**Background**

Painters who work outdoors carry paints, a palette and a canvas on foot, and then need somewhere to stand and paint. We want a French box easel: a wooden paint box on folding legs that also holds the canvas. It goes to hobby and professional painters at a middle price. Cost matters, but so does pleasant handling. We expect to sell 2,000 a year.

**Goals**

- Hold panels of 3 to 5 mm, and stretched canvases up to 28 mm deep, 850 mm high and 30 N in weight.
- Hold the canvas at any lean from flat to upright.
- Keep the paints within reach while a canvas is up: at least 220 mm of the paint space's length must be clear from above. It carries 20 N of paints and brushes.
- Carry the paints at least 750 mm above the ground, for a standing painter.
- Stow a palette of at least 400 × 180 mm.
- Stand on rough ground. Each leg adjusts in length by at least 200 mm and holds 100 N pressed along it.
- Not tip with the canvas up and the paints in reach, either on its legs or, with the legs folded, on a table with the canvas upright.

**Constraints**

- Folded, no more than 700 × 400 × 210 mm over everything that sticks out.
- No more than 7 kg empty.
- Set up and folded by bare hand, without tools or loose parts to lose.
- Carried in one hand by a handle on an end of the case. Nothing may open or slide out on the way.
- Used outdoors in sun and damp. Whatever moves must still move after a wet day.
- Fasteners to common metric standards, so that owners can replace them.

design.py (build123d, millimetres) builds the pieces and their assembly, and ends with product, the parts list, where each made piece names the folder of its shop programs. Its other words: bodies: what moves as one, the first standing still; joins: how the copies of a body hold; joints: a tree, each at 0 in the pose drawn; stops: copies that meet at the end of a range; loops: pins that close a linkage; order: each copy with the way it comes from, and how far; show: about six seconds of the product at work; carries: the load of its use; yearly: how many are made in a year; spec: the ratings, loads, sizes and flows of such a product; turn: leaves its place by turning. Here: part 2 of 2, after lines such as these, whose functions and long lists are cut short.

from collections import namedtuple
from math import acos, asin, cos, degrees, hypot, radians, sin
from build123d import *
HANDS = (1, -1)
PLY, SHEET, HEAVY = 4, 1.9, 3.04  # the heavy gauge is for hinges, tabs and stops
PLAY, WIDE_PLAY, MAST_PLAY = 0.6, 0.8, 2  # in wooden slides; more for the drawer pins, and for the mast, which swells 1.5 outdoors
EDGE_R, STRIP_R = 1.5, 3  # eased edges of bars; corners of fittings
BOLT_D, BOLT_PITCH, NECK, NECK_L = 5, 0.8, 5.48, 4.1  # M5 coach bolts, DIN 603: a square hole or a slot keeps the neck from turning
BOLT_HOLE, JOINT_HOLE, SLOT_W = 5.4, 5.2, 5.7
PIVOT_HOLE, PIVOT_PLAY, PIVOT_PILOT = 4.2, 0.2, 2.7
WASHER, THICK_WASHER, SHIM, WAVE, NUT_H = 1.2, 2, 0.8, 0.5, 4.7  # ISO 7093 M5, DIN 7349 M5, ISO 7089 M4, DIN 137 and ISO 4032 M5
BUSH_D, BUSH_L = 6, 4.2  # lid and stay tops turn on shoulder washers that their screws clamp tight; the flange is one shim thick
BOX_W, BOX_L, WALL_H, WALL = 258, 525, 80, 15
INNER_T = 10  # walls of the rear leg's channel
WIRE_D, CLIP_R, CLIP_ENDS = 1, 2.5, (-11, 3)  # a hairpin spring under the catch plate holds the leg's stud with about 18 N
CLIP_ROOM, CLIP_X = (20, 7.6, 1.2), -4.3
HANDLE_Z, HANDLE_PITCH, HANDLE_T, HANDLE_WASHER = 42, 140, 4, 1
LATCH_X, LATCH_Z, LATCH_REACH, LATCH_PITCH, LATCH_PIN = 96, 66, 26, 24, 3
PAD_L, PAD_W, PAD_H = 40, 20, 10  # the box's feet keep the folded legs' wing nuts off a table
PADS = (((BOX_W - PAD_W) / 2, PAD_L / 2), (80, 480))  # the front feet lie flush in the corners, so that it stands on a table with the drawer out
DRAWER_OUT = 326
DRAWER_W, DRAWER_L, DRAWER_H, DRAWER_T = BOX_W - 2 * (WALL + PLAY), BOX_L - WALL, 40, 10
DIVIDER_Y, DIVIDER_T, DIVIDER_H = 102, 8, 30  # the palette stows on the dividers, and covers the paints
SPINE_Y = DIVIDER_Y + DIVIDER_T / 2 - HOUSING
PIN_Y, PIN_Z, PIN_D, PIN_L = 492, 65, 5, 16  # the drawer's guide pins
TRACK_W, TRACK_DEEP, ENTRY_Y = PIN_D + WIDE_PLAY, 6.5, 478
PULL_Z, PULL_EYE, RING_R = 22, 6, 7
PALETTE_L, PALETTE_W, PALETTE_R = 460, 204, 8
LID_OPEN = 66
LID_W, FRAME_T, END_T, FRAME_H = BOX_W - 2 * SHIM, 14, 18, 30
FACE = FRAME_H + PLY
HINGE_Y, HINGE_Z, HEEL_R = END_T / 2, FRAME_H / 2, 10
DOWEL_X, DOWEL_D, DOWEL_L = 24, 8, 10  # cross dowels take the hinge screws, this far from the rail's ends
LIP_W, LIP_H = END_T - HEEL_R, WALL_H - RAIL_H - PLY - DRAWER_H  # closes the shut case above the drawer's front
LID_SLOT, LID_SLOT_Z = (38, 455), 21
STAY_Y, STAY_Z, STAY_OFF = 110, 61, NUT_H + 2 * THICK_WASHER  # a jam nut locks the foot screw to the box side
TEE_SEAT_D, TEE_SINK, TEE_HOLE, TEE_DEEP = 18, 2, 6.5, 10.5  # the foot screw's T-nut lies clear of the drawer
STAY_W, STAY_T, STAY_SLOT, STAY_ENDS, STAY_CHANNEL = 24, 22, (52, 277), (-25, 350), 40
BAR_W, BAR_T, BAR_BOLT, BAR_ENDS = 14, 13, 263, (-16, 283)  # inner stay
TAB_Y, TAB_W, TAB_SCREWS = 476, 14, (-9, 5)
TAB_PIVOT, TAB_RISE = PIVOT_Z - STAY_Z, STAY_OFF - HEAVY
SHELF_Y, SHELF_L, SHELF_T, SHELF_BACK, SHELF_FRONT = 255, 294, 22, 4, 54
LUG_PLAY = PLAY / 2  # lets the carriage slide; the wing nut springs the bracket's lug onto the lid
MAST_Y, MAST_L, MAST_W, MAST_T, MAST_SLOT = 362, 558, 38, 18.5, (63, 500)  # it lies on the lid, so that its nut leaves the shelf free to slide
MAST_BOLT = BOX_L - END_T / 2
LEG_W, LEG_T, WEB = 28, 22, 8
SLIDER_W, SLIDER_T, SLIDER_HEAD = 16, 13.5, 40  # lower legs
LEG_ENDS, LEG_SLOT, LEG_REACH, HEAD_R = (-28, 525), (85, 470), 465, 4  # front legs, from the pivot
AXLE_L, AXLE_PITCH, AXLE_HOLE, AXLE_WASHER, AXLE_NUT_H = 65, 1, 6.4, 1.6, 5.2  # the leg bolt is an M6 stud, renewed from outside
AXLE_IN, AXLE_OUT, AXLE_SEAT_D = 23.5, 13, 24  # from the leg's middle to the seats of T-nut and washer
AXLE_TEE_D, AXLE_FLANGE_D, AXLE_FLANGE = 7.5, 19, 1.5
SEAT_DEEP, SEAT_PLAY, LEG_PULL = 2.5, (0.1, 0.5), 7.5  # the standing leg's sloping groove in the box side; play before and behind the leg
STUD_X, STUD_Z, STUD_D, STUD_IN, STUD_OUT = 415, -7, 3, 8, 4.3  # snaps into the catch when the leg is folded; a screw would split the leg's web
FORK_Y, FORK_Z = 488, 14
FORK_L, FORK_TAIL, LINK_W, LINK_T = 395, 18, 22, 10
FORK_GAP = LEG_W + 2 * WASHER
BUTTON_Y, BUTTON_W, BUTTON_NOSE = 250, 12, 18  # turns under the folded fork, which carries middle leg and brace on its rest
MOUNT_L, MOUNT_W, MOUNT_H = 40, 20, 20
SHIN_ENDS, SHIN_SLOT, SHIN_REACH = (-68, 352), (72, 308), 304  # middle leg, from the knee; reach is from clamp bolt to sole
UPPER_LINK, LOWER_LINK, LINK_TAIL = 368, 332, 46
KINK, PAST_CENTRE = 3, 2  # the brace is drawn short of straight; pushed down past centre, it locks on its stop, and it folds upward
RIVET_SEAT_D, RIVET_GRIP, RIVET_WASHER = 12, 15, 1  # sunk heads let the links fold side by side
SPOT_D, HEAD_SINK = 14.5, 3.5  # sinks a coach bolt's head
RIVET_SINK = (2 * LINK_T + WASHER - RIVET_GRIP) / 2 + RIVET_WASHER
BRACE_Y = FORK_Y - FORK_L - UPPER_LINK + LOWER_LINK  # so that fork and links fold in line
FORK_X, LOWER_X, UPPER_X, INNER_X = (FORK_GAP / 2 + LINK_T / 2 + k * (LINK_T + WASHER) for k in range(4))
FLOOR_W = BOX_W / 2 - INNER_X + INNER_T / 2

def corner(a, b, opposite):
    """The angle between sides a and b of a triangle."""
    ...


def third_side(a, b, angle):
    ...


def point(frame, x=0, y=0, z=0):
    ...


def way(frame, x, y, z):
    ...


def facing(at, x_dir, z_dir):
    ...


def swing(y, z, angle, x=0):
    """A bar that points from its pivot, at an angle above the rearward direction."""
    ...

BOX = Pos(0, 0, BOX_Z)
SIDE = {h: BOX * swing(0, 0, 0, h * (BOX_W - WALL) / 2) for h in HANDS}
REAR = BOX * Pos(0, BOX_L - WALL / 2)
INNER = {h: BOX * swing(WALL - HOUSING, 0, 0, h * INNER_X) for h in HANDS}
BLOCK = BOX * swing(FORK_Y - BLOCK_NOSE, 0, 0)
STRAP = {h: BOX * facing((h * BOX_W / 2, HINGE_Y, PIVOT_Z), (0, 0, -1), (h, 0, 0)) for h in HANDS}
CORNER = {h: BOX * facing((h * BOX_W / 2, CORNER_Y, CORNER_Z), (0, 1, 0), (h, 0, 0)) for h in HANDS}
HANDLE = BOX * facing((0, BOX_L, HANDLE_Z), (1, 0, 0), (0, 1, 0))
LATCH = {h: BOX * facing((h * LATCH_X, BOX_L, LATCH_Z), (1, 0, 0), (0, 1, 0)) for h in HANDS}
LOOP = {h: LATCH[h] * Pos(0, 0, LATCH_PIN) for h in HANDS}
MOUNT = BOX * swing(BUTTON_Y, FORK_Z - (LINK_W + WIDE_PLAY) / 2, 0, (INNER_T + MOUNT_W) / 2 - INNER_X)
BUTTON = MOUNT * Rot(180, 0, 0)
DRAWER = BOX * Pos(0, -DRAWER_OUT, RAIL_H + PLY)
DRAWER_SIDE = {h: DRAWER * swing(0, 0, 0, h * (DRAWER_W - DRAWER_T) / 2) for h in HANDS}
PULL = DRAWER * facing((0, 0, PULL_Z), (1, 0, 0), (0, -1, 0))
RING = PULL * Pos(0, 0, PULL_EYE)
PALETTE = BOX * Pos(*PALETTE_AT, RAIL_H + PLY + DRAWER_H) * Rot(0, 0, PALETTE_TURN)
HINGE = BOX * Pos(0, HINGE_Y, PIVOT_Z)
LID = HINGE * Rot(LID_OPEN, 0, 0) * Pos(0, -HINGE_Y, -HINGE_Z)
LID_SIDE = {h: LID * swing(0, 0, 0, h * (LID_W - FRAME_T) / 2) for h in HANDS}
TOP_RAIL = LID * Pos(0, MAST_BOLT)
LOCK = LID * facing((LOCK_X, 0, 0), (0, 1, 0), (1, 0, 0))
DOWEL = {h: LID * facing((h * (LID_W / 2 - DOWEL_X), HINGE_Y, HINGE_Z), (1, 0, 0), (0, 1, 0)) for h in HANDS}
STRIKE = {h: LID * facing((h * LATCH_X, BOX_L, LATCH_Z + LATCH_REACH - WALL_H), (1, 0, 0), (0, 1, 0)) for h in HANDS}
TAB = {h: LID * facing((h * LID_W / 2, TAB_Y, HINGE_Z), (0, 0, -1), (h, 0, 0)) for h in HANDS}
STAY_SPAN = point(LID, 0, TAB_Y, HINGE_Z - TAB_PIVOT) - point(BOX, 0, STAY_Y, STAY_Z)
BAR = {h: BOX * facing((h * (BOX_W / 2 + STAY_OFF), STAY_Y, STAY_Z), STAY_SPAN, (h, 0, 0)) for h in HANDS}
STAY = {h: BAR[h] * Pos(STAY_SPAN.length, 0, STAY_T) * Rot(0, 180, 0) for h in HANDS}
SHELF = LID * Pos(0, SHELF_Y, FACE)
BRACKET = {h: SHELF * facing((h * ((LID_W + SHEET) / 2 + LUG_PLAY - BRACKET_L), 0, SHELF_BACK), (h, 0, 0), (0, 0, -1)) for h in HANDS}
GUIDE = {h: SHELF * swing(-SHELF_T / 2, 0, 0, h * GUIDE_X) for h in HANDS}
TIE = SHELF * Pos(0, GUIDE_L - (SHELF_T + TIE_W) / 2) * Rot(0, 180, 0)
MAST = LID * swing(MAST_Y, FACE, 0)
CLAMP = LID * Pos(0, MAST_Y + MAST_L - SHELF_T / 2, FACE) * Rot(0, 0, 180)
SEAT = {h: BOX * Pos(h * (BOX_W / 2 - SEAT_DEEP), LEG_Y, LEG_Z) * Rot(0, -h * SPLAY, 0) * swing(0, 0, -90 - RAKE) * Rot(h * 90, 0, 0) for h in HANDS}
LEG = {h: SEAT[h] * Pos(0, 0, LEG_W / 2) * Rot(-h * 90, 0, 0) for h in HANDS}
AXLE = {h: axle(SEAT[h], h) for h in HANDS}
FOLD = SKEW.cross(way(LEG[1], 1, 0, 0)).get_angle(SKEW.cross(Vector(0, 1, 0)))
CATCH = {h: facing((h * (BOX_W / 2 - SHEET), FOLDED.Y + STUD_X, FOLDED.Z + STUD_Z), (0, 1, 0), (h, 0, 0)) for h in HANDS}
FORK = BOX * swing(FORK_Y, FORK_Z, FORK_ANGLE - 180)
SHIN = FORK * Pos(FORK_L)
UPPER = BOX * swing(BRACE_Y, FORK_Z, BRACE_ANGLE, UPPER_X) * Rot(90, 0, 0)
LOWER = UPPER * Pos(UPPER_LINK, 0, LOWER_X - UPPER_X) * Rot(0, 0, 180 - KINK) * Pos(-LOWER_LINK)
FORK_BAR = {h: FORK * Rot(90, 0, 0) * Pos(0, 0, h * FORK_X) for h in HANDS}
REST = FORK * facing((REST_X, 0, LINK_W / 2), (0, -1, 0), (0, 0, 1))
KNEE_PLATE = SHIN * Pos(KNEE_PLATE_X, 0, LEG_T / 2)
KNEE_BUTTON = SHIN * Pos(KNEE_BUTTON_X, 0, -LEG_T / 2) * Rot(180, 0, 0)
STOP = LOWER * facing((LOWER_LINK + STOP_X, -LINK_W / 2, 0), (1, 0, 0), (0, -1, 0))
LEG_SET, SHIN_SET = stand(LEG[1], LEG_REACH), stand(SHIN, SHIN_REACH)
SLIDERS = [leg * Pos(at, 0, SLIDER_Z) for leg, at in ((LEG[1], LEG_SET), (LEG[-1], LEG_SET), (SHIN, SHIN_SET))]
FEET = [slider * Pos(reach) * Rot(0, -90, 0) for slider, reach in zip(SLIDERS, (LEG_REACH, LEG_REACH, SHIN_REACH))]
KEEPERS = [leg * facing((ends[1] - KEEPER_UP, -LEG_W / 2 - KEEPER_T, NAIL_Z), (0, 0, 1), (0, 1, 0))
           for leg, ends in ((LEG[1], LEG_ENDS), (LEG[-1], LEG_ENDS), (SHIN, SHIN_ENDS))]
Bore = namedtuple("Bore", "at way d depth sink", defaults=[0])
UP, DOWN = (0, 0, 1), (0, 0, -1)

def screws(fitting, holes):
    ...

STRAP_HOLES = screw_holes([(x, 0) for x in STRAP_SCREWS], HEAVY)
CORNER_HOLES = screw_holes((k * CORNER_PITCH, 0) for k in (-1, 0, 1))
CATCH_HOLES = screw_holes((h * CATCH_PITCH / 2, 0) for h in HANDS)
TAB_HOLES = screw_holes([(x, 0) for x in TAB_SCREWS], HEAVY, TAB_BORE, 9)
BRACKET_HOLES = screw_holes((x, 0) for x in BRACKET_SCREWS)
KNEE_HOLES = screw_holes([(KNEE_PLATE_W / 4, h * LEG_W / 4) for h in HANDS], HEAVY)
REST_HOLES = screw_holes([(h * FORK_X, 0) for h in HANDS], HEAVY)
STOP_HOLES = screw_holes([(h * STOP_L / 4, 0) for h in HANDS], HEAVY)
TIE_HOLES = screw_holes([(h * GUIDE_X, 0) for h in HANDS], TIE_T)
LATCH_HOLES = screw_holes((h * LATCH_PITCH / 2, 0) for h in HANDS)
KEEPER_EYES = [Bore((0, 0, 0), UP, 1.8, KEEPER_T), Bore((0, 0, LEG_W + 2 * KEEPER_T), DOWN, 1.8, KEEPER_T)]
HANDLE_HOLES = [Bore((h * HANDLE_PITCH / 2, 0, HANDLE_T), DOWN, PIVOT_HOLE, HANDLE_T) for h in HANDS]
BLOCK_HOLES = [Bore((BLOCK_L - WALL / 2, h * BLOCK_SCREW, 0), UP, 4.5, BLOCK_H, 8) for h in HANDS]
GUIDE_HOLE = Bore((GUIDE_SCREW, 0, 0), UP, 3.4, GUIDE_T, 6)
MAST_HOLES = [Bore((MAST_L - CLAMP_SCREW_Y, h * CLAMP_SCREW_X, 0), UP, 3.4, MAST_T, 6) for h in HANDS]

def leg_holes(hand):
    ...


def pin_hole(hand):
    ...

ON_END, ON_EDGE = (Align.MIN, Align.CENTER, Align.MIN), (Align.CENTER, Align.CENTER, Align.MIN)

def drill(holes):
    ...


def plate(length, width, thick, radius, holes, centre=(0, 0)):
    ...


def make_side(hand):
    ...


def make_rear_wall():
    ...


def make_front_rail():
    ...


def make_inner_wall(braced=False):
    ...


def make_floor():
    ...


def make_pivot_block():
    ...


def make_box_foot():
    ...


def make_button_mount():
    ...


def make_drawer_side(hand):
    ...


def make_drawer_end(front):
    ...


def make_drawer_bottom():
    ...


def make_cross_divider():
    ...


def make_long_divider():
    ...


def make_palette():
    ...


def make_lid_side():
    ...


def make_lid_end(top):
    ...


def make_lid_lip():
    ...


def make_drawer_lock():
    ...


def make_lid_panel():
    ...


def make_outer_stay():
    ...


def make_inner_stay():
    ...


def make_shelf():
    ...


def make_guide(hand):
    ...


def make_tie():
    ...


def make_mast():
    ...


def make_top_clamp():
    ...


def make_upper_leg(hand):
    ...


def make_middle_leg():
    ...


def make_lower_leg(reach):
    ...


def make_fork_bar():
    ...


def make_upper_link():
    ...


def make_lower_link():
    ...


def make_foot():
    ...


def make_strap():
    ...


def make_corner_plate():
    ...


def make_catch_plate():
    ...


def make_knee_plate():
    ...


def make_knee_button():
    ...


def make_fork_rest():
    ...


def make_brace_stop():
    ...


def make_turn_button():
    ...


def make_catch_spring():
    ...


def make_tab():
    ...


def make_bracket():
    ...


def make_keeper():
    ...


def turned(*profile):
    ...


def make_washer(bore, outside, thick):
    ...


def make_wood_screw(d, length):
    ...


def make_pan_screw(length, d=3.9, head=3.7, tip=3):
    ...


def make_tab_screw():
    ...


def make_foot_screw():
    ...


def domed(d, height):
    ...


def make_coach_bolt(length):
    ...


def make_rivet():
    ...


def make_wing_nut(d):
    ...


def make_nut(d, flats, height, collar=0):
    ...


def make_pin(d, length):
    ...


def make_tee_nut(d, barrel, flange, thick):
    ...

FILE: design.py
def make_stud():
    return turned((0, 0), (3, 0), (3, 0.6 - AXLE_L), (2.4, -AXLE_L), (0, -AXLE_L))


def make_bush():
    return turned((PIVOT_HOLE / 2, 0), (5, 0), (5, SHIM), (BUSH_D / 2, SHIM), (BUSH_D / 2, BUSH_L), (PIVOT_HOLE / 2, BUSH_L))

def make_cross_dowel():
    with BuildPart() as part:
        Cylinder(DOWEL_D / 2, DOWEL_L)
        Cylinder(2, DOWEL_D, rotation=(0, 90, 0), mode=Mode.SUBTRACT)
        with Locations((0, 0, DOWEL_L / 2)):
            Box(DOWEL_D, 1, 2, mode=Mode.SUBTRACT)
    return part.part


def make_catch_stud():
    """Its head is 1 wider than its neck and the spring's gap, with ramps of 45 degrees both ways."""
    neck = CLIP_R - WIRE_D / 2
    return turned((0, STUD_OUT), (1.3, STUD_OUT), (neck + 0.5, 3.1), (neck, 2.6), (neck, 0), (STUD_D / 2, 0), (STUD_D / 2, -STUD_IN), (0, -STUD_IN))


def make_latch_plate(hinged):
    """The base of a latch carries the loop's pin; its strike has a nose for the loop."""
    with BuildPart() as part:
        add(plate(LATCH_PITCH + 10, 14, SHEET, STRIP_R, LATCH_HOLES))
        Box(8, 4, 6, align=ON_EDGE)
        if hinged:
            drill([Bore((-4, 0, LATCH_PIN), (1, 0, 0), 2.1, 8)])
    return part.part

def make_latch_loop():
    """Lever and loop snap over centre and draw the lid down; they are drawn as one"""
    with BuildPart() as part:
        with BuildSketch():
            Rectangle(15, LATCH_REACH + 5, align=(Align.CENTER, Align.MIN))
            with Locations((0, 0), (0, LATCH_REACH - 2.7)):
                Rectangle(9, 10, mode=Mode.SUBTRACT)
        extrude(amount=1, both=True)
        Cylinder(1, 15, rotation=(0, 90, 0))
    return part.part


def make_nail():
    return turned((0, 0.3), (1.8, 0.3), (1.8, 0), (0.8, 0), (0.8, -8), (0, -10))


def make_pull():
    with BuildPart() as part:
        add(domed(21, 3))
        add(turned((0, 9.5), (2, 9.5), (3, 8.5), (3, 0), (2, 0), (2, -7), (0, -9.5)))
        drill([Bore((-3, 0, PULL_EYE), (1, 0, 0), 3.4, 6)])
    return part.part


def make_pull_ring():
    with BuildPart() as part:
        Torus(RING_R, 1)
    return part.part


def make_handle():
    with BuildPart() as part:
        with BuildSketch(Plane.XZ):
            with BuildLine():
                half = [(HANDLE_PITCH / 2 + 12, HANDLE_T / 2), (HANDLE_PITCH / 2 - 12, HANDLE_T / 2), (HANDLE_PITCH / 2 - 20, 37)]
                FilletPolyline(*half, *[(-x, z) for x, z in reversed(half)], radius=7)
            trace(line_width=HANDLE_T)
        extrude(amount=10, both=True)
        drill(HANDLE_HOLES)
    return part.part


# Hand clamps: where the bolt's head bears, and the thickness that it grips. Their order numbers the washers and wing nuts.
Clamp = namedtuple("Clamp", "head grip")
SLIDE_CLAMPS = [Clamp(slider * Pos(0, 0, SLIDER_T / 2), SLIDER_T + WEB) for slider in SLIDERS]
STAY_CLAMPS = [Clamp(BAR[h] * Pos(BAR_BOLT) * Rot(180, 0, 0), STAY_T) for h in HANDS]
SHELF_CLAMPS = [Clamp(LID_SIDE[h] * Pos(SHELF_Y, h * FRAME_T / 2, LID_SLOT_Z) * Rot(-h * 90, 0, 0), FRAME_T + LUG_PLAY + SHEET) for h in HANDS]
MAST_GRIP = FACE + MAST_T - HEAD_SINK
MAST_CLAMP = Clamp(TOP_RAIL * Pos(0, 0, MAST_GRIP), MAST_GRIP)  # its nut is behind the lid, where a canvas doesn't cover it
KNEE_CLAMP = Clamp(LOWER * Pos(0, 0, LINK_T / 2 - HEAD_SINK), LOWER_X + FORK_X + LINK_T - HEAD_SINK)
CLAMPS = SLIDE_CLAMPS + STAY_CLAMPS + SHELF_CLAMPS + [MAST_CLAMP, KNEE_CLAMP]
FORK_PIN = Clamp(FORK_BAR[1] * Pos(0, 0, LINK_T / 2), FORK_GAP + 2 * LINK_T)  # its lock nut is set once, to a light drag
BRACE_PIN = Clamp(BOX * facing((INNER_X + INNER_T / 2, BRACE_Y, FORK_Z), (0, 1, 0), (1, 0, 0)), INNER_T + WASHER + LINK_T)


def under_nut(clamp, lift=0):
    return clamp.head * Rot(180, 0, 0) * Pos(0, 0, clamp.grip + lift)


if __name__ == "__main__":
    washer, shim, wing_nut = make_washer(5.3, 15, WASHER), make_washer(4.3, 9, SHIM), make_wing_nut(BOLT_D)
    screw, stop_screw, long_screw = (make_wood_screw(3, length) for length in (12, 20, 30))
    pan_screw, bush, lock_nut = make_pan_screw(16), make_bush(), make_nut(5, 8, NUT_H, 1.5)
    tab_backs = [at * Pos(0, 0, -HEAVY - FRAME_T) * Rot(180, 0, 0) for h in HANDS for at in screws(TAB[h], TAB_HOLES)]
    rivet = UPPER * Pos(UPPER_LINK, 0, LINK_T / 2 - RIVET_SINK + RIVET_WASHER)
    jam_nuts = [AXLE[h] * Pos(0, 0, -AXLE_IN - AXLE_FLANGE - AXLE_NUT_H) for h in HANDS]
    bolt_30, bolt_35, bolt_60 = (make_coach_bolt(length) for length in (30, 35, 60))
    assembly = Compound(children=[
        SIDE[1] * make_side(1),  # Right side-1
        SIDE[-1] * make_side(-1),  # Left side-1
        REAR * make_rear_wall(),  # Rear wall-1
        BOX * Pos(0, WALL / 2) * make_front_rail(),  # Front rail-1
        INNER[1] * make_inner_wall(braced=True),  # Brace wall-1
        INNER[-1] * make_inner_wall(),  # Inner wall-1
        *[BOX * Pos(h * (BOX_W - FLOOR_W) / 2, 0, -PLY) * make_floor() for h in HANDS],  # Floor
        BLOCK * make_pivot_block(),  # Pivot block-1
        *[at * make_wood_screw(4, 50) for at in screws(BLOCK, BLOCK_HOLES)],  # Block screw
        *[BOX * swing(y, -PLY - PAD_H, 0, h * x) * make_box_foot() for h in HANDS for x, y in PADS],  # Box foot
        MOUNT * make_button_mount(),  # Button mount-1
        BUTTON * make_turn_button(),  # Turn button-1
        BUTTON * Pos(0, 0, HEAVY) * make_washer(4.3, 9, WAVE),  # Button spring washer-1
        BUTTON * Pos(0, 0, HEAVY + WAVE) * pan_screw,  # Button screw-1
        *[STRAP[h] * make_strap() for h in HANDS],  # Hinge strap
        *[at * make_wood_screw(3, 16) for h in HANDS for at in screws(STRAP[h], STRAP_HOLES)],  # Strap screw
        *[CORNER[h] * make_corner_plate() for h in HANDS],  # Corner plate
        *[at * screw for h in HANDS for at in screws(CORNER[h], CORNER_HOLES)],  # Corner screw
        *[CATCH[h] * Pos(0, 0, -CLIP_ROOM[2] / 2) * make_catch_spring() for h in HANDS],  # Catch spring
        *[CATCH[h] * make_catch_plate() for h in HANDS],  # Catch plate
        *[at * screw for h in HANDS for at in screws(CATCH[h], CATCH_HOLES)],  # Catch screw
        HANDLE * make_handle(),  # Handle-1
        *[at * make_washer(4.3, 12, HANDLE_WASHER) for at in screws(HANDLE, HANDLE_HOLES)],  # Handle washer
        *[at * Pos(0, 0, HANDLE_WASHER) * pan_screw for at in screws(HANDLE, HANDLE_HOLES)],  # Handle screw
        *[LATCH[h] * make_latch_plate(hinged=True) for h in HANDS],  # Latch
        *[LOOP[h] * make_latch_loop() for h in HANDS],  # Latch loop
        *[at * screw for h in HANDS for at in screws(LATCH[h], LATCH_HOLES)],  # Latch screw
        DRAWER_SIDE[1] * make_drawer_side(1),  # Right drawer side-1
        DRAWER_SIDE[-1] * make_drawer_side(-1),  # Left drawer side-1
        DRAWER * Pos(0, DRAWER_T / 2) * make_drawer_end(front=True),  # Drawer front-1
        DRAWER * Pos(0, DRAWER_L - DRAWER_T / 2) * make_drawer_end(front=False),  # Drawer back-1
        DRAWER * Pos(0, 0, -PLY) * make_drawer_bottom(),  # Drawer bottom-1
        DRAWER * Pos(0, DIVIDER_Y) * make_cross_divider(),  # Cross divider-1
        DRAWER * swing(SPINE_Y, 0, 0) * make_long_divider(),  # Long divider-1
        *[at * Pos(0, 0, -DRAWER_T) * make_pin(PIN_D, PIN_L) for h in HANDS for at in screws(DRAWER_SIDE[h], [pin_hole(h)])],  # Drawer pin
        PULL * make_pull(),  # Pull-1
        RING * Pos(0, -RING_R) * make_pull_ring(),  # Pull ring-1
        PALETTE * make_palette(),  # Palette-1
        *[LID_SIDE[h] * make_lid_side() for h in HANDS],  # Lid side
        LID * Pos(0, END_T / 2) * make_lid_end(top=False),  # Hinge rail-1
        TOP_RAIL * make_lid_end(top=True),  # Top rail-1
        LID * Pos(0, 0, FRAME_H) * make_lid_panel(),  # Lid panel-1
        LOCK * make_drawer_lock(),  # Drawer lock-1
        LID * Pos(0, END_T - LIP_W / 2, -LIP_H) * make_lid_lip(),  # Lid lip-1
        *[DOWEL[h] * make_cross_dowel() for h in HANDS],  # Cross dowel
        *[STRAP[h] * Pos(0, 0, -SHIM) * bush for h in HANDS],  # Hinge bush
        *[STRAP[h] * Pos(0, 0, BUSH_L - SHIM) * make_pan_screw(35, d=4, head=4, tip=0.5) for h in HANDS],  # Hinge screw
        *[STRIKE[h] * make_latch_plate(hinged=False) for h in HANDS],  # Latch strike
        *[at * screw for h in HANDS for at in screws(STRIKE[h], LATCH_HOLES)],  # Strike screw
        *[TAB[h] * make_tab() for h in HANDS],  # Stay tab
        *[at * make_tab_screw() for h in HANDS for at in screws(TAB[h], TAB_HOLES)],  # Tab screw
        *[at * shim for at in tab_backs],  # Tab washer
        *[at * Pos(0, 0, SHIM) * make_nut(4, 7, 3.2, 1.8) for at in tab_backs],  # Tab nut
        *[STAY[h] * make_outer_stay() for h in HANDS],  # Outer stay
        *[STAY[h] * Pos(0, 0, STAY_T) * bush for h in HANDS],  # Stay bush
        *[STAY[h] * Pos(0, 0, STAY_T + BUSH_L) * make_pan_screw(22) for h in HANDS],  # Stay top screw
        *[BAR[h] * make_inner_stay() for h in HANDS],  # Inner stay
        *[BAR[h] * Pos(0, 0, TEE_SINK - WALL - STAY_OFF) * make_tee_nut(BOLT_D, 6.4, 17, 1.2) for h in HANDS],  # T-nut
        *[BAR[h] * Pos(0, 0, -z) * make_washer(5.3, 15, THICK_WASHER) for h in HANDS for z in (THICK_WASHER, STAY_OFF)],  # Stay washer
        *[BAR[h] * Pos(0, 0, THICK_WASHER - STAY_OFF) * make_nut(5, 8, NUT_H) for h in HANDS],  # Jam nut
        *[BAR[h] * Pos(0, 0, BAR_T) * make_washer(5.3, 10, WAVE) for h in HANDS],  # Stay spring washer
        *[BAR[h] * Pos(0, 0, BAR_T + WAVE) * make_foot_screw() for h in HANDS],  # Stay foot screw
        SHELF * make_shelf(),  # Shelf-1
        *[BRACKET[h] * make_bracket() for h in HANDS],  # Shelf bracket
        *[at * screw for h in HANDS for at in screws(BRACKET[h], BRACKET_HOLES)],  # Bracket screw
        GUIDE[1] * make_guide(1),  # Right guide-1
        GUIDE[-1] * make_guide(-1),  # Left guide-1
        *[at * make_wood_screw(3, 25) for h in HANDS for at in screws(GUIDE[h], [GUIDE_HOLE])],  # Guide screw
        TIE * make_tie(),  # Tie-1
        *[at * stop_screw for at in screws(TIE, TIE_HOLES)],  # Tie screw
        MAST * make_mast(),  # Mast-1
        CLAMP * make_top_clamp(),  # Top clamp-1
        *[at * long_screw for at in screws(MAST, MAST_HOLES)],  # Mast screw
        LEG[1] * make_upper_leg(1),  # Right upper leg-1
        LEG[-1] * make_upper_leg(-1),  # Left upper leg-1
        *[at * make_catch_stud() for h in HANDS for at in screws(LEG[h], leg_holes(h)[-1:])],  # Catch stud
        *[at * make_lower_leg(LEG_REACH) for at in SLIDERS[:2]],  # Front lower leg
        SLIDERS[2] * make_lower_leg(SHIN_REACH),  # Rear lower leg-1
        *[at * make_foot() for at in FEET],  # Foot
        *[at * make_keeper() for at in KEEPERS],  # Keeper
        *[at * make_nail() for keeper in KEEPERS for at in screws(keeper, KEEPER_EYES)],  # Keeper nail
        *[FORK_BAR[h] * make_fork_bar() for h in HANDS],  # Fork bar
        REST * make_fork_rest(),  # Fork rest-1
        *[at * stop_screw for at in screws(REST, REST_HOLES)],  # Rest screw
        SHIN * make_middle_leg(),  # Middle leg-1
        KNEE_PLATE * make_knee_plate(),  # Knee plate-1
        *[at * stop_screw for at in screws(KNEE_PLATE, KNEE_HOLES)],  # Knee screw
        KNEE_BUTTON * make_knee_button(),  # Knee button-1
        KNEE_BUTTON * Pos(0, 0, HEAVY) * make_washer(4.3, 9, WAVE),  # Knee button washer-1
        KNEE_BUTTON * Pos(0, 0, HEAVY + WAVE) * pan_screw,  # Knee button screw-1
        *[SHIN * Rot(90, 0, 0) * Pos(0, 0, x) * make_washer(5.3, 20, WASHER) for x in (-FORK_GAP / 2, LEG_W / 2, FORK_X + LINK_T / 2)],  # Knee washer
        UPPER * make_upper_link(),  # Upper link-1
        LOWER * make_lower_link(),  # Lower link-1
        STOP * make_brace_stop(),  # Brace stop-1

        *[at * stop_screw for at in screws(STOP, STOP_HOLES)],  # Stop screw
        rivet * make_rivet(),  # Brace rivet-1
        *[rivet * Pos(0, 0, z) * make_washer(5.3, 10, RIVET_WASHER) for z in (-RIVET_WASHER, -RIVET_GRIP)],  # Rivet washer
        LOWER * Pos(LOWER_LINK, 0, LINK_T / 2) * washer,  # Brace washer-1
        UPPER * Pos(0, 0, LINK_T / 2) * washer,  # Brace washer-2
        under_nut(BRACE_PIN) * washer,  # Brace washer-3
        BRACE_PIN.head * bolt_30,  # Brace bolt-1
        under_nut(BRACE_PIN, WASHER + PIVOT_PLAY) * lock_nut,  # Brace nut-1
        *[clamp.head * bolt_35 for clamp in SLIDE_CLAMPS],  # Slide bolt
        *[AXLE[h] * Pos(0, 0, -AXLE_IN) * make_tee_nut(6, AXLE_TEE_D, AXLE_FLANGE_D, AXLE_FLANGE) for h in HANDS],  # Leg T-nut
        *[at * make_nut(6, 10, AXLE_NUT_H) for at in jam_nuts],  # Leg jam nut
        *[at * Pos(0, 0, -AXLE_PITCH) * Rot(180, 0, 0) * make_stud() for at in jam_nuts],  # Leg bolt
        *[AXLE[h] * Pos(0, 0, AXLE_OUT) * make_washer(AXLE_HOLE, 18, AXLE_WASHER) for h in HANDS],  # Leg washer
        *[AXLE[h] * Pos(0, 0, AXLE_OUT + AXLE_WASHER) * make_wing_nut(6) for h in HANDS],  # Leg nut
        *[clamp.head * bolt_35 for clamp in STAY_CLAMPS],  # Stay bolt
        *[clamp.head * bolt_30 for clamp in SHELF_CLAMPS],  # Shelf bolt
        MAST_CLAMP.head * bolt_60,  # Mast bolt-1
        FORK_PIN.head * bolt_60,  # Fork bolt-1
        under_nut(FORK_PIN) * washer,  # Fork washer-1
        under_nut(FORK_PIN, WASHER) * lock_nut,  # Fork nut-1

        KNEE_CLAMP.head * make_coach_bolt(70),  # Knee bolt-1
        *[under_nut(clamp) * washer for clamp in CLAMPS],  # Washer
        *[under_nut(clamp, WASHER) * wing_nut for clamp in CLAMPS],  # Wing nut
    ])


# Bodies, joints and order of assembly
def copies(name, *numbers):
    return [f"{name}-{n}" for n in numbers]


def batch(name, count):
    return copies(name, *range(1, count + 1))


def nut_set(n):
    return [f"Washer-{n}", f"Wing nut-{n}"]


def put(what, frame=BOX, side=UP, travel=40):
    return {"put": [what] if isinstance(what, str) else what, "from": way(frame, *side), "travel": travel}


def fit(name, fitting, screw_name, count, n=1):
    """A plate, and then its screws."""
    return [put(f"{name}-{n}", fitting), put(copies(screw_name, *range((n - 1) * count + 1, n * count + 1)), fitting)]


def bolt_up(bolt, n):
    head, grip = CLAMPS[n - 1]
    return [put(bolt, head, UP, grip + 20), *[put(name, head, DOWN, 25) for name in nut_set(n)]]


def group(name, first, *steps):
    return {"group": name, "steps": [{"put": [first]}, *steps]}


def leg_steps(n, lower):
    leg = SLIDERS[n - 1]
    return [put(lower, leg), put(f"Foot-{n}", leg, (1, 0, 0)), *bolt_up(f"Slide bolt-{n}", n), put(f"Keeper-{n}", leg),
            put(f"Keeper nail-{2 * n - 1}", KEEPERS[n - 1], DOWN), put(f"Keeper nail-{2 * n}", KEEPERS[n - 1])]


def joint(name, kind, on, moves, frame, axis, span=None, **more):
    return {"name": name, "type": kind, "on": on, "moves": moves, "at": frame.position, "axis": way(frame, *axis), **({"range": span} if span else {}), **more}


def travel(slot, over=(SLOT_W - BOLT_D) / 2):
    """Where a bolt meets the two ends of its slot."""
    return slot[0] - over, slot[1] + over


def made(names, material, finish):
    return {name: {"folder": name.lower().replace(" ", "_"), "material": material, "finish": finish} for name in names}


def bought(what, *names, **more):
    return {name: {"bought": what, "finish": "brass", **more} for name in names}


def coach_bolts(length, *names):
    return bought(f"DIN 603 coach bolt M5x{length}, fully threaded", *names, material="steel",
                  threads=[{"male": True, "d": BOLT_D, "pitch": BOLT_PITCH, "from": [0, 0, -NECK_L], "to": [0, 0, -length]}])


def brace_to_fork(kink):
    """The angle between the lower link and the fork."""
    span = third_side(UPPER_LINK, LOWER_LINK, 180 - kink)
    return corner(FORK_L, span, FORK_Y - BRACE_Y) - degrees(asin(UPPER_LINK * sin(radians(kink)) / span))


def glued(piece, *others):
    return [[piece, other, "glue"] for other in others]


X, BACK, FRONT = (1, 0, 0), (0, 1, 0), (0, -1, 0)
PAIRS = ((1, 1, "Right"), (2, -1, "Left"))
LID_ARM, BOX_ARM = hypot(TAB_Y - HINGE_Y, TAB_PIVOT), hypot(STAY_Y - HINGE_Y, TAB_PIVOT)
STAY_LONGEST = travel(STAY_SLOT)[1] + BAR_BOLT
STAY_CORNER = corner(LID_ARM, BOX_ARM, STAY_SPAN.length)
LID_RANGE = [-LID_OPEN - degrees(PLAY / (BOX_L - HINGE_Y)), corner(LID_ARM, BOX_ARM, STAY_LONGEST) - STAY_CORNER]
STAY_RANGE = [third_side(LID_ARM, BOX_ARM, STAY_CORNER + turn) - STAY_SPAN.length for turn in LID_RANGE]
NECK_OVER = (SLOT_W ** 2 - NECK ** 2) ** 0.5 / 2 - NECK / 2
MAST_RANGE = [MAST_BOLT - MAST_Y - y for y in reversed(travel(MAST_SLOT, NECK_OVER))]
SHELF_RANGE = [y - SHELF_Y for y in travel(LID_SLOT, NECK_OVER)]
SHIN_RANGE = [x - SHIN_SET for x in travel(SHIN_SLOT)]
BUTTON_OVER = degrees(asin((MOUNT_W - BUTTON_W) / 2 / BUTTON_NOSE))  # where its nose meets the inner wall
NUT_SLACK, NUT_OFF = (360 * rise / AXLE_PITCH for rise in (LEG_PULL, AXLE_L - AXLE_PITCH - AXLE_NUT_H - AXLE_FLANGE - AXLE_IN - AXLE_OUT))
BRACE_RANGE = [-brace_to_fork(KINK), brace_to_fork(-PAST_CENTRE) - brace_to_fork(KINK)]
SHIN_FOLDED = {"rear leg length": SHIN_RANGE[0], "knee button": 90, "knee": -180}
BOX_WALLS = ["Rear wall-1", "Front rail-1"]
DRAWER_WALLS = ["Right drawer side-1", "Left drawer side-1"]
LID_RAILS = ["Hinge rail-1", "Top rail-1"]
LOWER_LEGS = batch("Front lower leg", 2) + ["Rear lower leg-1"]

product = {
    "name": "French box easel",
    "yearly": 2000,
    "pieces": {
        # Pieces that are glued leave the machines bare; box, drawer, lid, carriage and mast are sanded and oiled after gluing.
        **made(["Right side", "Left side", "Rear wall", "Front rail", "Brace wall", "Inner wall", "Pivot block", "Right drawer side", "Left drawer side",
                "Drawer front", "Drawer back", "Cross divider", "Long divider", "Lid side", "Hinge rail", "Top rail", "Outer stay", "Inner stay",
                "Shelf", "Right guide", "Left guide", "Tie", "Mast", "Top clamp", "Right upper leg", "Left upper leg", "Front lower leg",
                "Rear lower leg", "Middle leg", "Fork bar", "Upper link", "Lower link", "Lid lip", "Box foot", "Button mount"], "beech", "#e59d3c oiled beech"),
        **made(["Floor", "Drawer bottom", "Palette", "Drawer lock"], "plywood", "#edb468 oiled plywood"),
        **made(["Lid panel"], "plywood", "#fbecc0 oiled plywood"),  # a warning not to lean on the lid is branded into it
        # Fittings and steel fasteners are brass-plated.
        **made(["Hinge strap", "Corner plate", "Catch plate", "Turn button", "Stay tab", "Shelf bracket", "Keeper", "Fork rest", "Knee plate", "Knee button", "Brace stop"], "steel DC01", "brass"),
        **made(["Catch spring"], "stainless spring steel 301", "stainless steel"),
        **made(["Foot"], "rubber EPDM", "black rubber"),
        **bought("WOOD 3x12", "Corner screw", "Catch screw", "Bracket screw", "Latch screw", "Strike screw"),
        **bought("WOOD 3x16", "Strap screw"),
        **bought("WOOD 3x20", "Knee screw", "Rest screw", "Stop screw", "Tie screw"),
        **bought("WOOD 3x25", "Guide screw"),
        **bought("WOOD 3x30", "Mast screw"),
        **bought("WOOD 4x50", "Block screw"),
        **bought("TAPPING 3.9x16", "Button screw", "Handle screw", "Knee button screw"),
        **bought("TAPPING 3.9x22", "Stay top screw"),
        **bought("ISO7045 M4x35", "Hinge screw"),
        **bought("cross dowel M4, 8 x 10", "Cross dowel", material="steel", threads=[{"male": False, "d": 4, "pitch": 0.7, "from": [-DOWEL_D / 2, 0, 0], "to": [DOWEL_D / 2, 0, 0]}]),
        **bought("shoulder washer M4, 6 x 4.2, flange 10 x 0.8", "Hinge bush", "Stay bush", material="brass"),
        **bought("ISO10642 M4x25", "Tab screw"),
        **bought("ISO7380 M5x35", "Stay foot screw"),  # class 10.9
        **bought("pronged T-nut M5 x 8", "T-nut", material="steel", threads=[{"male": False, "d": BOLT_D, "pitch": BOLT_PITCH, "from": [0, 0, 0], "to": [0, 0, 8]}]),
        **bought("pronged T-nut M6 x 8", "Leg T-nut", material="steel", threads=[{"male": False, "d": 6, "pitch": AXLE_PITCH, "from": [0, 0, -AXLE_FLANGE], "to": [0, 0, 8]}]),
        **bought(f"ROD M6x{AXLE_L}", "Leg bolt"),  # class 8.8
        **bought("ISO4032 M6", "Leg jam nut"),
        **bought("DIN315 M6", "Leg nut"),
        **bought("ISO 7093 large washer M6", "Leg washer", material="steel"),
        **bought("ISO7089 M4", "Tab washer"),
        **bought("ISO7089 M5", "Rivet washer"),
        **bought("DIN137 M4", "Button spring washer", "Knee button washer"),
        **bought("DIN137 M5", "Stay spring washer"),
        **bought("ISO 7093 large washer M4", "Handle washer", material="steel"),
        **bought("ISO 7093 large washer M5", "Washer", "Brace washer", "Fork washer", material="steel"),
        **bought("DIN 7349 thick washer M5", "Stay washer", material="steel"),
        **bought("fibre friction washer 5.3 x 20 x 1.2", "Knee washer", material="vulcanised fibre", grams=0.5, finish="#8a4a2a plastic"),
        **bought("ISO4032 M5", "Jam nut"),
        **bought("ISO10511 M4", "Tab nut"),
        **bought("DIN315 M5", "Wing nut"),
        **bought("ISO7040 M5", "Brace nut", "Fork nut"),
        **bought("RIVET 5x15", "Brace rivet"),  # named and drawn as set, by its grip; the blank is a semi-tubular 5 x 18, rolled over on its washer
        **bought("ISO 8745 half-grooved pin 5x16", "Drawer pin", material="steel"),
        **bought("drive-in snap stud, head 5, barbed shank 3 x 8", "Catch stud", material="steel"),
        **bought("over-centre case latch 34 x 40", "Latch", "Latch loop", material="steel"),
        **bought("strike for case latch 34 x 14", "Latch strike", material="steel"),
        **bought("ring-shank nail 1.6 x 10", "Keeper nail", material="brass"),
        # The last thread of every bolt and stud with a wing nut is upset after assembly, so that the nut can't be lost.
        **coach_bolts(30, "Shelf bolt", "Brace bolt"),
        **coach_bolts(35, "Slide bolt", "Stay bolt"),
        **coach_bolts(60, "Fork bolt", "Mast bolt"),
        **coach_bolts(70, "Knee bolt"),
        **bought("ring pull 21 mm", "Pull", material="brass", threads=[{"male": True, "d": 4, "pitch": -1.8, "from": [0, 0, 0], "to": [0, 0, -9.5]}]),
        **bought("ring pull 21 mm", "Pull ring", material="brass"),
        **bought("leather case handle, 140 mm centres", "Handle", material="leather", finish="brown leather"),
    },
    "bodies": {
        "box": ["Rear wall-1"],
        "drawer": DRAWER_WALLS + ["Drawer front-1", "Drawer back-1", "Drawer bottom-1", "Cross divider-1", "Long divider-1", "Pull-1"] + batch("Drawer pin", 2),
        "ring": ["Pull ring-1"],
        "palette": ["Palette-1"],
        "button": ["Turn button-1"],
        "lid": LID_RAILS + ["Lid panel-1", "Drawer lock-1", "Lid lip-1", "Mast bolt-1"] + nut_set(8)
        + [c for name in ("Tab screw", "Tab washer", "Tab nut", "Strike screw") for c in batch(name, 4)]
        + [c for name in ("Lid side", "Hinge screw", "Hinge bush", "Cross dowel", "Latch strike", "Stay tab") for c in batch(name, 2)],
        "carriage": ["Shelf-1", "Right guide-1", "Left guide-1", "Tie-1"] + nut_set(6) + nut_set(7) + batch("Bracket screw", 4)
        + [c for name in ("Shelf bracket", "Shelf bolt", "Guide screw", "Tie screw") for c in batch(name, 2)],
        "mast": ["Mast-1", "Top clamp-1"] + batch("Mast screw", 2),
        **{body: parts for n, h, side in PAIRS for body, parts in {
            f"{side} latch": [f"Latch loop-{n}"],
            f"{side} inner stay": [f"Inner stay-{n}", f"Stay bolt-{n}"] + nut_set(3 + n),
            f"{side} outer stay": [f"Outer stay-{n}", f"Stay top screw-{n}", f"Stay bush-{n}"],
            f"{side} leg nut": [f"Leg washer-{n}", f"Leg nut-{n}"],
            f"{side} leg": [f"{side} upper leg-1", f"Catch stud-{n}", f"Keeper-{n}"] + copies("Keeper nail", 2 * n - 1, 2 * n),
            f"{side} lower leg": [f"Front lower leg-{n}", f"Foot-{n}", f"Slide bolt-{n}"] + nut_set(n)}.items()},
        "fork": ["Fork rest-1", "Fork bolt-1", "Fork washer-1", "Fork nut-1"] + batch("Fork bar", 2) + batch("Rest screw", 2) + batch("Knee washer", 3),
        "middle leg": ["Middle leg-1", "Knee plate-1", "Knee button washer-1", "Knee button screw-1", "Keeper-3"] + batch("Knee screw", 2) + copies("Keeper nail", 5, 6),
        "rear lower leg": ["Rear lower leg-1", "Foot-3", "Slide bolt-3"] + nut_set(3),
        "lower link": ["Lower link-1", "Brace stop-1", "Knee bolt-1", "Brace rivet-1", "Brace washer-1"] + batch("Stop screw", 2) + batch("Rivet washer", 2) + nut_set(9),
        "upper link": ["Upper link-1"],
        "knee button": ["Knee button-1"],
    },
    "joins": [
        *[j for wall in ("Right side-1", "Left side-1", "Brace wall-1", "Inner wall-1") for j in glued(wall, *BOX_WALLS)],
        *glued("Floor-1", "Right side-1", "Brace wall-1", *BOX_WALLS),
        *glued("Floor-2", "Left side-1", "Inner wall-1", *BOX_WALLS),
        *glued("Floor-1", *copies("Box foot", 1, 2)),
        *glued("Floor-2", *copies("Box foot", 3, 4)),
        *glued("Pivot block-1", "Rear wall-1"),
        *glued("Button mount-1", "Inner wall-1"),
        *[j for wall in DRAWER_WALLS for j in glued(wall, "Drawer front-1", "Drawer back-1", "Cross divider-1")],
        *glued("Long divider-1", "Cross divider-1", "Drawer back-1"),
        *glued("Drawer bottom-1", "Drawer front-1", "Drawer back-1", "Cross divider-1", "Long divider-1", *DRAWER_WALLS),
        *[j for rail in batch("Lid side", 2) for j in glued(rail, *LID_RAILS)],
        *glued("Lid panel-1", *LID_RAILS, *batch("Lid side", 2)),
        *[j for guide in ("Right guide-1", "Left guide-1") for j in glued(guide, "Shelf-1", "Tie-1")],
        *glued("Drawer lock-1", "Lid panel-1"),
        *glued("Lid lip-1", "Hinge rail-1"),
        *glued("Top clamp-1", "Mast-1"),
        *[[f"Drawer pin-{n}", f"{side} drawer side-1", "press"] for n, h, side in PAIRS],
        *[[f"Leg T-nut-{n}", f"{side} side-1", "press"] for n, h, side in PAIRS],
        *[[f"Catch stud-{n}", f"{side} upper leg-1", "press"] for n, h, side in PAIRS],
        # A coach bolt's neck is knocked into its square hole; its corners keep it from turning, and its nut keeps it in
        *[[f"Stay bolt-{n}", f"Inner stay-{n}", "press"] for n, h, side in PAIRS],
        *[[f"Slide bolt-{n}", leg, "press"] for n, leg in enumerate(LOWER_LEGS, 1)],
        ["Fork bolt-1", "Fork bar-1", "press"], ["Knee bolt-1", "Lower link-1", "press"], ["Brace bolt-1", "Brace wall-1", "press"],
        # The keepers are nailed on, through pilot holes
        *[[f"Keeper nail-{2 * n - k}", leg, "press"] for n, leg in enumerate(["Right upper leg-1", "Left upper leg-1", "Middle leg-1"], 1) for k in (0, 1)],
        *[[f"Foot-{n}", leg, "press"] for n, leg in enumerate(LOWER_LEGS, 1)],
    ],
    "joints": [
        joint("drawer", "slide", "box", "drawer", DRAWER, BACK, [0, DRAWER_OUT]),  # with the lid open it also lifts out, where its pins went in
        joint("ring", "hinge", "drawer", "ring", RING, X, slack=True),
        joint("palette", "slide", "drawer", "palette", PALETTE, X, [0, PALETTE_L], loose=True),  # it only lies there and is lifted off
        joint("lid", "hinge", "box", "lid", HINGE, X, LID_RANGE, holds_by=["Outer stay-1", "Inner stay-1"]),
        joint("shelf", "slide", "lid", "carriage", SHELF, BACK, SHELF_RANGE, holds_by=["Shelf bolt-1", "Lid side-1"]),
        joint("mast", "slide", "lid", "mast", MAST, X, MAST_RANGE, holds_by=["Mast bolt-1", "Mast-1"]),
        *[j for n, h, side in PAIRS for j in (
            joint(f"{side} latch", "hinge", "box", f"{side} latch", LOOP[h], X, [0, 180], after={"lid": LID_RANGE[0]}, holds_by=[f"Latch-{n}", f"Latch loop-{n}"]),
            joint(f"{side} stay pivot", "hinge", "box", f"{side} inner stay", BAR[h], UP),  # turns only as far as the lid takes it
            joint(f"{side} stay", "slide", f"{side} inner stay", f"{side} outer stay", BAR[h], X, STAY_RANGE, holds_by=[f"Outer stay-{n}", f"Inner stay-{n}"]),
            joint(f"{side} leg nut", "screw", "box", f"{side} leg nut", AXLE[h], UP, [0, NUT_OFF], pitch=AXLE_PITCH, comes_out=True),  # as drawn, before the stud's end is upset
            # Drawn out of its seat, the leg can also swing on past its standing and its folded place
            joint(f"{side} leg", "turn-slide", "box", f"{side} leg", AXLE[h], UP, {"slide": [0, LEG_PULL], "turn": sorted([0, h * FOLD])}, lifted=True,
                  after={f"{side} leg nut": NUT_SLACK, f"{side} leg.slide": LEG_PULL}, holds_by=[f"{side} upper leg-1", f"{side} side-1"]),
            joint(f"{side} leg length", "slide", f"{side} leg", f"{side} lower leg", SLIDERS[n - 1], X, [x - LEG_SET for x in travel(LEG_SLOT)], lifted=True,
                  holds_by=[f"Front lower leg-{n}", f"{side} upper leg-1"]))],
        # Fork and brace pivot turn only as far as the brace takes them, from standing to folded in the channel
        joint("fork", "hinge", "box", "fork", FORK, FRONT, lifted=True, holds_by=["Fork bar-1", "Pivot block-1"]),
        joint("brace pivot", "hinge", "box", "upper link", UPPER, UP, lifted=True),
        joint("rear leg length", "slide", "middle leg", "rear lower leg", SLIDERS[2], X, SHIN_RANGE, lifted=True, holds_by=["Rear lower leg-1", "Middle leg-1"]),
        # The knee's button turns all round; it locks across the fork, and lets the knee fold when it is in line
        joint("knee button", "hinge", "middle leg", "knee button", KNEE_BUTTON, UP, holds_by=["Knee button washer-1", "Knee button-1"]),
        joint("knee", "hinge", "fork", "middle leg", SHIN, FRONT, [-180, 0], lifted=True, after={"rear leg length": SHIN_RANGE[0], "knee button": 90},
              holds_by=["Knee washer-1", "Middle leg-1"]),
        joint("brace", "hinge", "fork", "lower link", LOWER, UP, BRACE_RANGE, lifted=True, after=SHIN_FOLDED, holds_by=["Knee washer-3", "Lower link-1"]),
        joint("button", "hinge", "box", "button", MOUNT, UP, [-180 - BUTTON_OVER, BUTTON_OVER], lifted=True,
              after={**SHIN_FOLDED, "brace": BRACE_RANGE[0]}, holds_by=["Button spring washer-1", "Turn button-1"]),
    ],
    "stops": [
        {"joint": "drawer", "at": 0, "between": ["Drawer pin-1", "Right side-1"]},
        {"joint": "drawer", "at": DRAWER_OUT, "between": ["Drawer back-1", "Rear wall-1"]},
        {"joint": "lid", "at": LID_RANGE[0], "between": ["Top rail-1", "Rear wall-1"]},
        {"joint": "lid", "at": LID_RANGE[1], "between": ["Stay bolt-1", "Outer stay-1"]},
        {"joint": "knee", "at": 0, "between": ["Knee plate-1", "Fork bar-1"]},
        {"joint": "knee", "at": -180, "between": ["Middle leg-1", "Fork rest-1"]},
        {"joint": "brace", "at": BRACE_RANGE[1], "between": ["Brace stop-1", "Upper link-1"]},
        {"joint": "brace", "at": BRACE_RANGE[0], "between": ["Lower link-1", "Fork rest-1"]},
    ],
    "loops": [
        *[{"between": [f"{side} outer stay", "lid"], "at": point(STAY[h], z=STAY_T), "axis": X} for n, h, side in PAIRS],
        {"between": ["upper link", "lower link"], "at": point(UPPER, UPPER_LINK), "axis": X},
    ],
    "order": [
        {"put": ["Rear wall-1"]},
        put("Pivot block-1", BOX, DOWN), put(batch("Block screw", 2), BOX, DOWN, 60),

        put(["Brace wall-1", "Inner wall-1"], BOX, FRONT),
        put("Front rail-1", BOX, FRONT),
        *[put(f"{side} side-1", BOX, (h, 0, 0)) for n, h, side in PAIRS],
        put("Button mount-1", BOX, X), put(batch("Floor", 2), BOX, DOWN), put(batch("Box foot", 4), BOX, DOWN),
        # The glued box is sanded and oiled here, before any fitting goes on.
        *[step for n, h, side in PAIRS for step in (
            put(f"Leg T-nut-{n}", AXLE[h], DOWN, 15), put(f"Leg bolt-{n}", AXLE[h], UP, 30), put(f"Leg jam nut-{n}", AXLE[h], DOWN, 15), put(f"T-nut-{n}", BAR[h], DOWN),
            *fit("Corner plate", CORNER[h], "Corner screw", 3, n),
            put(f"Catch spring-{n}", CATCH[h]), *fit("Catch plate", CATCH[h], "Catch screw", 2, n),
            put([f"Latch-{n}", f"Latch loop-{n}"], LATCH[h]), put(copies("Latch screw", 2 * n - 1, 2 * n), LATCH[h]))],
        put("Handle-1", HANDLE), put(batch("Handle washer", 2), HANDLE), put(batch("Handle screw", 2), HANDLE),
        *[put(name, BUTTON) for name in ("Turn button-1", "Button spring washer-1", "Button screw-1")],
        group("brace", "Lower link-1", put("Brace washer-1", LOWER), put("Upper link-1", LOWER), put("Rivet washer-1", LOWER), put("Rivet washer-2", LOWER, DOWN),
              put("Brace rivet-1", LOWER), *fit("Brace stop", STOP, "Stop screw", 2)),
        group("rear leg", "Middle leg-1", *leg_steps(3, "Rear lower leg-1"), *fit("Knee plate", KNEE_PLATE, "Knee screw", 2),
              *[put(name, KNEE_BUTTON) for name in ("Knee button-1", "Knee button washer-1", "Knee button screw-1")],
              put("Knee washer-1", LOWER, DOWN), put("Fork bar-2", LOWER, DOWN), put("Knee washer-2", LOWER), put("Fork bar-1", LOWER),
              put("Knee washer-3", LOWER), put("@brace", LOWER), *bolt_up("Knee bolt-1", 9), *fit("Fork rest", REST, "Rest screw", 2)),
        put("@rear leg", BOX, DOWN, 60),
        {"put": ["Fork bolt-1"], "path": [[65, 0, 0], [0, 0, WALL_H]]},
        *[{"put": [name], "path": [[-12, 0, 0], [0, 0, WALL_H]]} for name in ("Fork washer-1", "Fork nut-1")],
        put("Brace washer-2"), put("Brace bolt-1", BOX, X), put("Brace washer-3", UPPER, DOWN, 15), put("Brace nut-1", UPPER, DOWN, 15),
        *[step for n, h, side in PAIRS for step in (
            group(f"{side} leg", f"{side} upper leg-1", put(f"Catch stud-{n}", SEAT[h], DOWN), *leg_steps(n, f"Front lower leg-{n}")),
            put(f"@{side} leg", AXLE[h], UP, 60), put(f"Leg washer-{n}", AXLE[h]), put(f"Leg nut-{n}", AXLE[h]))],
        group("drawer", "Drawer back-1", put("Long divider-1", BOX, FRONT), put("Cross divider-1", BOX, FRONT),
              *[put(f"{side} drawer side-1", BOX, (h, 0, 0)) for n, h, side in PAIRS], put("Drawer front-1", BOX, FRONT), put("Drawer bottom-1", BOX, DOWN),
              *[put(f"Drawer pin-{n}", BOX, (h, 0, 0)) for n, h, side in PAIRS], put(["Pull-1", "Pull ring-1"], PULL)),
        {"put": ["@drawer"], "path": [[0, DRAWER_OUT - PIN_Y + ENTRY_Y, 0], [0, 0, WALL_H]]},

        group("lid", "Hinge rail-1", put(batch("Lid side", 2), LID, BACK), put("Top rail-1", LID, BACK), put("Lid panel-1", LID),
              put("Lid lip-1", LID, DOWN), put("Drawer lock-1", LID, DOWN), put(batch("Cross dowel", 2), LID, BACK, 20),
              *[step for n, h, side in PAIRS for step in fit("Stay tab", TAB[h], "Tab screw", 2, n)],
              *[put(copies(name, 2 * n - 1, 2 * n), TAB[h], DOWN) for n, h, side in PAIRS for name in ("Tab washer", "Tab nut")],
              *[step for n, h, side in PAIRS for step in fit("Latch strike", STRIKE[h], "Strike screw", 2, n)]),
        put("@lid"),
        *[step for n, h, side in PAIRS for step in (
            put(f"Hinge bush-{n}", STRAP[h]), *fit("Hinge strap", STRAP[h], "Strap screw", 3, n), put(f"Hinge screw-{n}", STRAP[h]),
            group(f"{side} stay", f"Outer stay-{n}", put(f"Inner stay-{n}", STAY[h]), *bolt_up(f"Stay bolt-{n}", 3 + n),
                  put(f"Stay spring washer-{n}", BAR[h]), put(f"Stay foot screw-{n}", BAR[h]),
                  *[put(name, BAR[h], DOWN) for name in (f"Stay washer-{2 * n - 1}", f"Jam nut-{n}", f"Stay washer-{2 * n}")]),
            put(f"Stay bush-{n}", TAB[h]), put(f"@{side} stay", BAR[h]), put(f"Stay top screw-{n}", STAY[h]))],
        group("carriage", "Shelf-1", put(["Right guide-1", "Left guide-1"], LID, DOWN), put(batch("Guide screw", 2), LID, DOWN), *fit("Tie", TIE, "Tie screw", 2),
              *[step for n, h, side in PAIRS for step in fit("Shelf bracket", BRACKET[h], "Bracket screw", 2, n)]),
        put("@carriage", LID), *bolt_up("Shelf bolt-1", 6), *bolt_up("Shelf bolt-2", 7),
        group("mast", "Mast-1", put("Top clamp-1", LID), put(batch("Mast screw", 2), LID, DOWN)),
        put("@mast", MAST, X, MAST_L), *bolt_up("Mast bolt-1", 8),
        put("Palette-1", PALETTE, X, PALETTE_L),
    ],
    "show": [
        {"move": {"shelf": -190, "mast": 80}, "seconds": 1.2},
        {"move": {"mast": -220}, "seconds": 1},
        {"move": {"lid": 22, "palette": PALETTE_L}, "seconds": 1},
        {"move": {"lid": -45, "drawer": DRAWER_OUT}, "seconds": 1.4},
        {"move": {"lid": 0, "drawer": 0, "shelf": 0, "mast": 0}, "seconds": 1.4},
        {"move": {"palette": 0}, "seconds": 0.5},
    ],
    "spec": {"size": [None, None, 1800]},
    "carries": [{"on": ["Shelf-1"], "newtons": 30}, {"on": ["Drawer bottom-1"], "newtons": 20}],
}
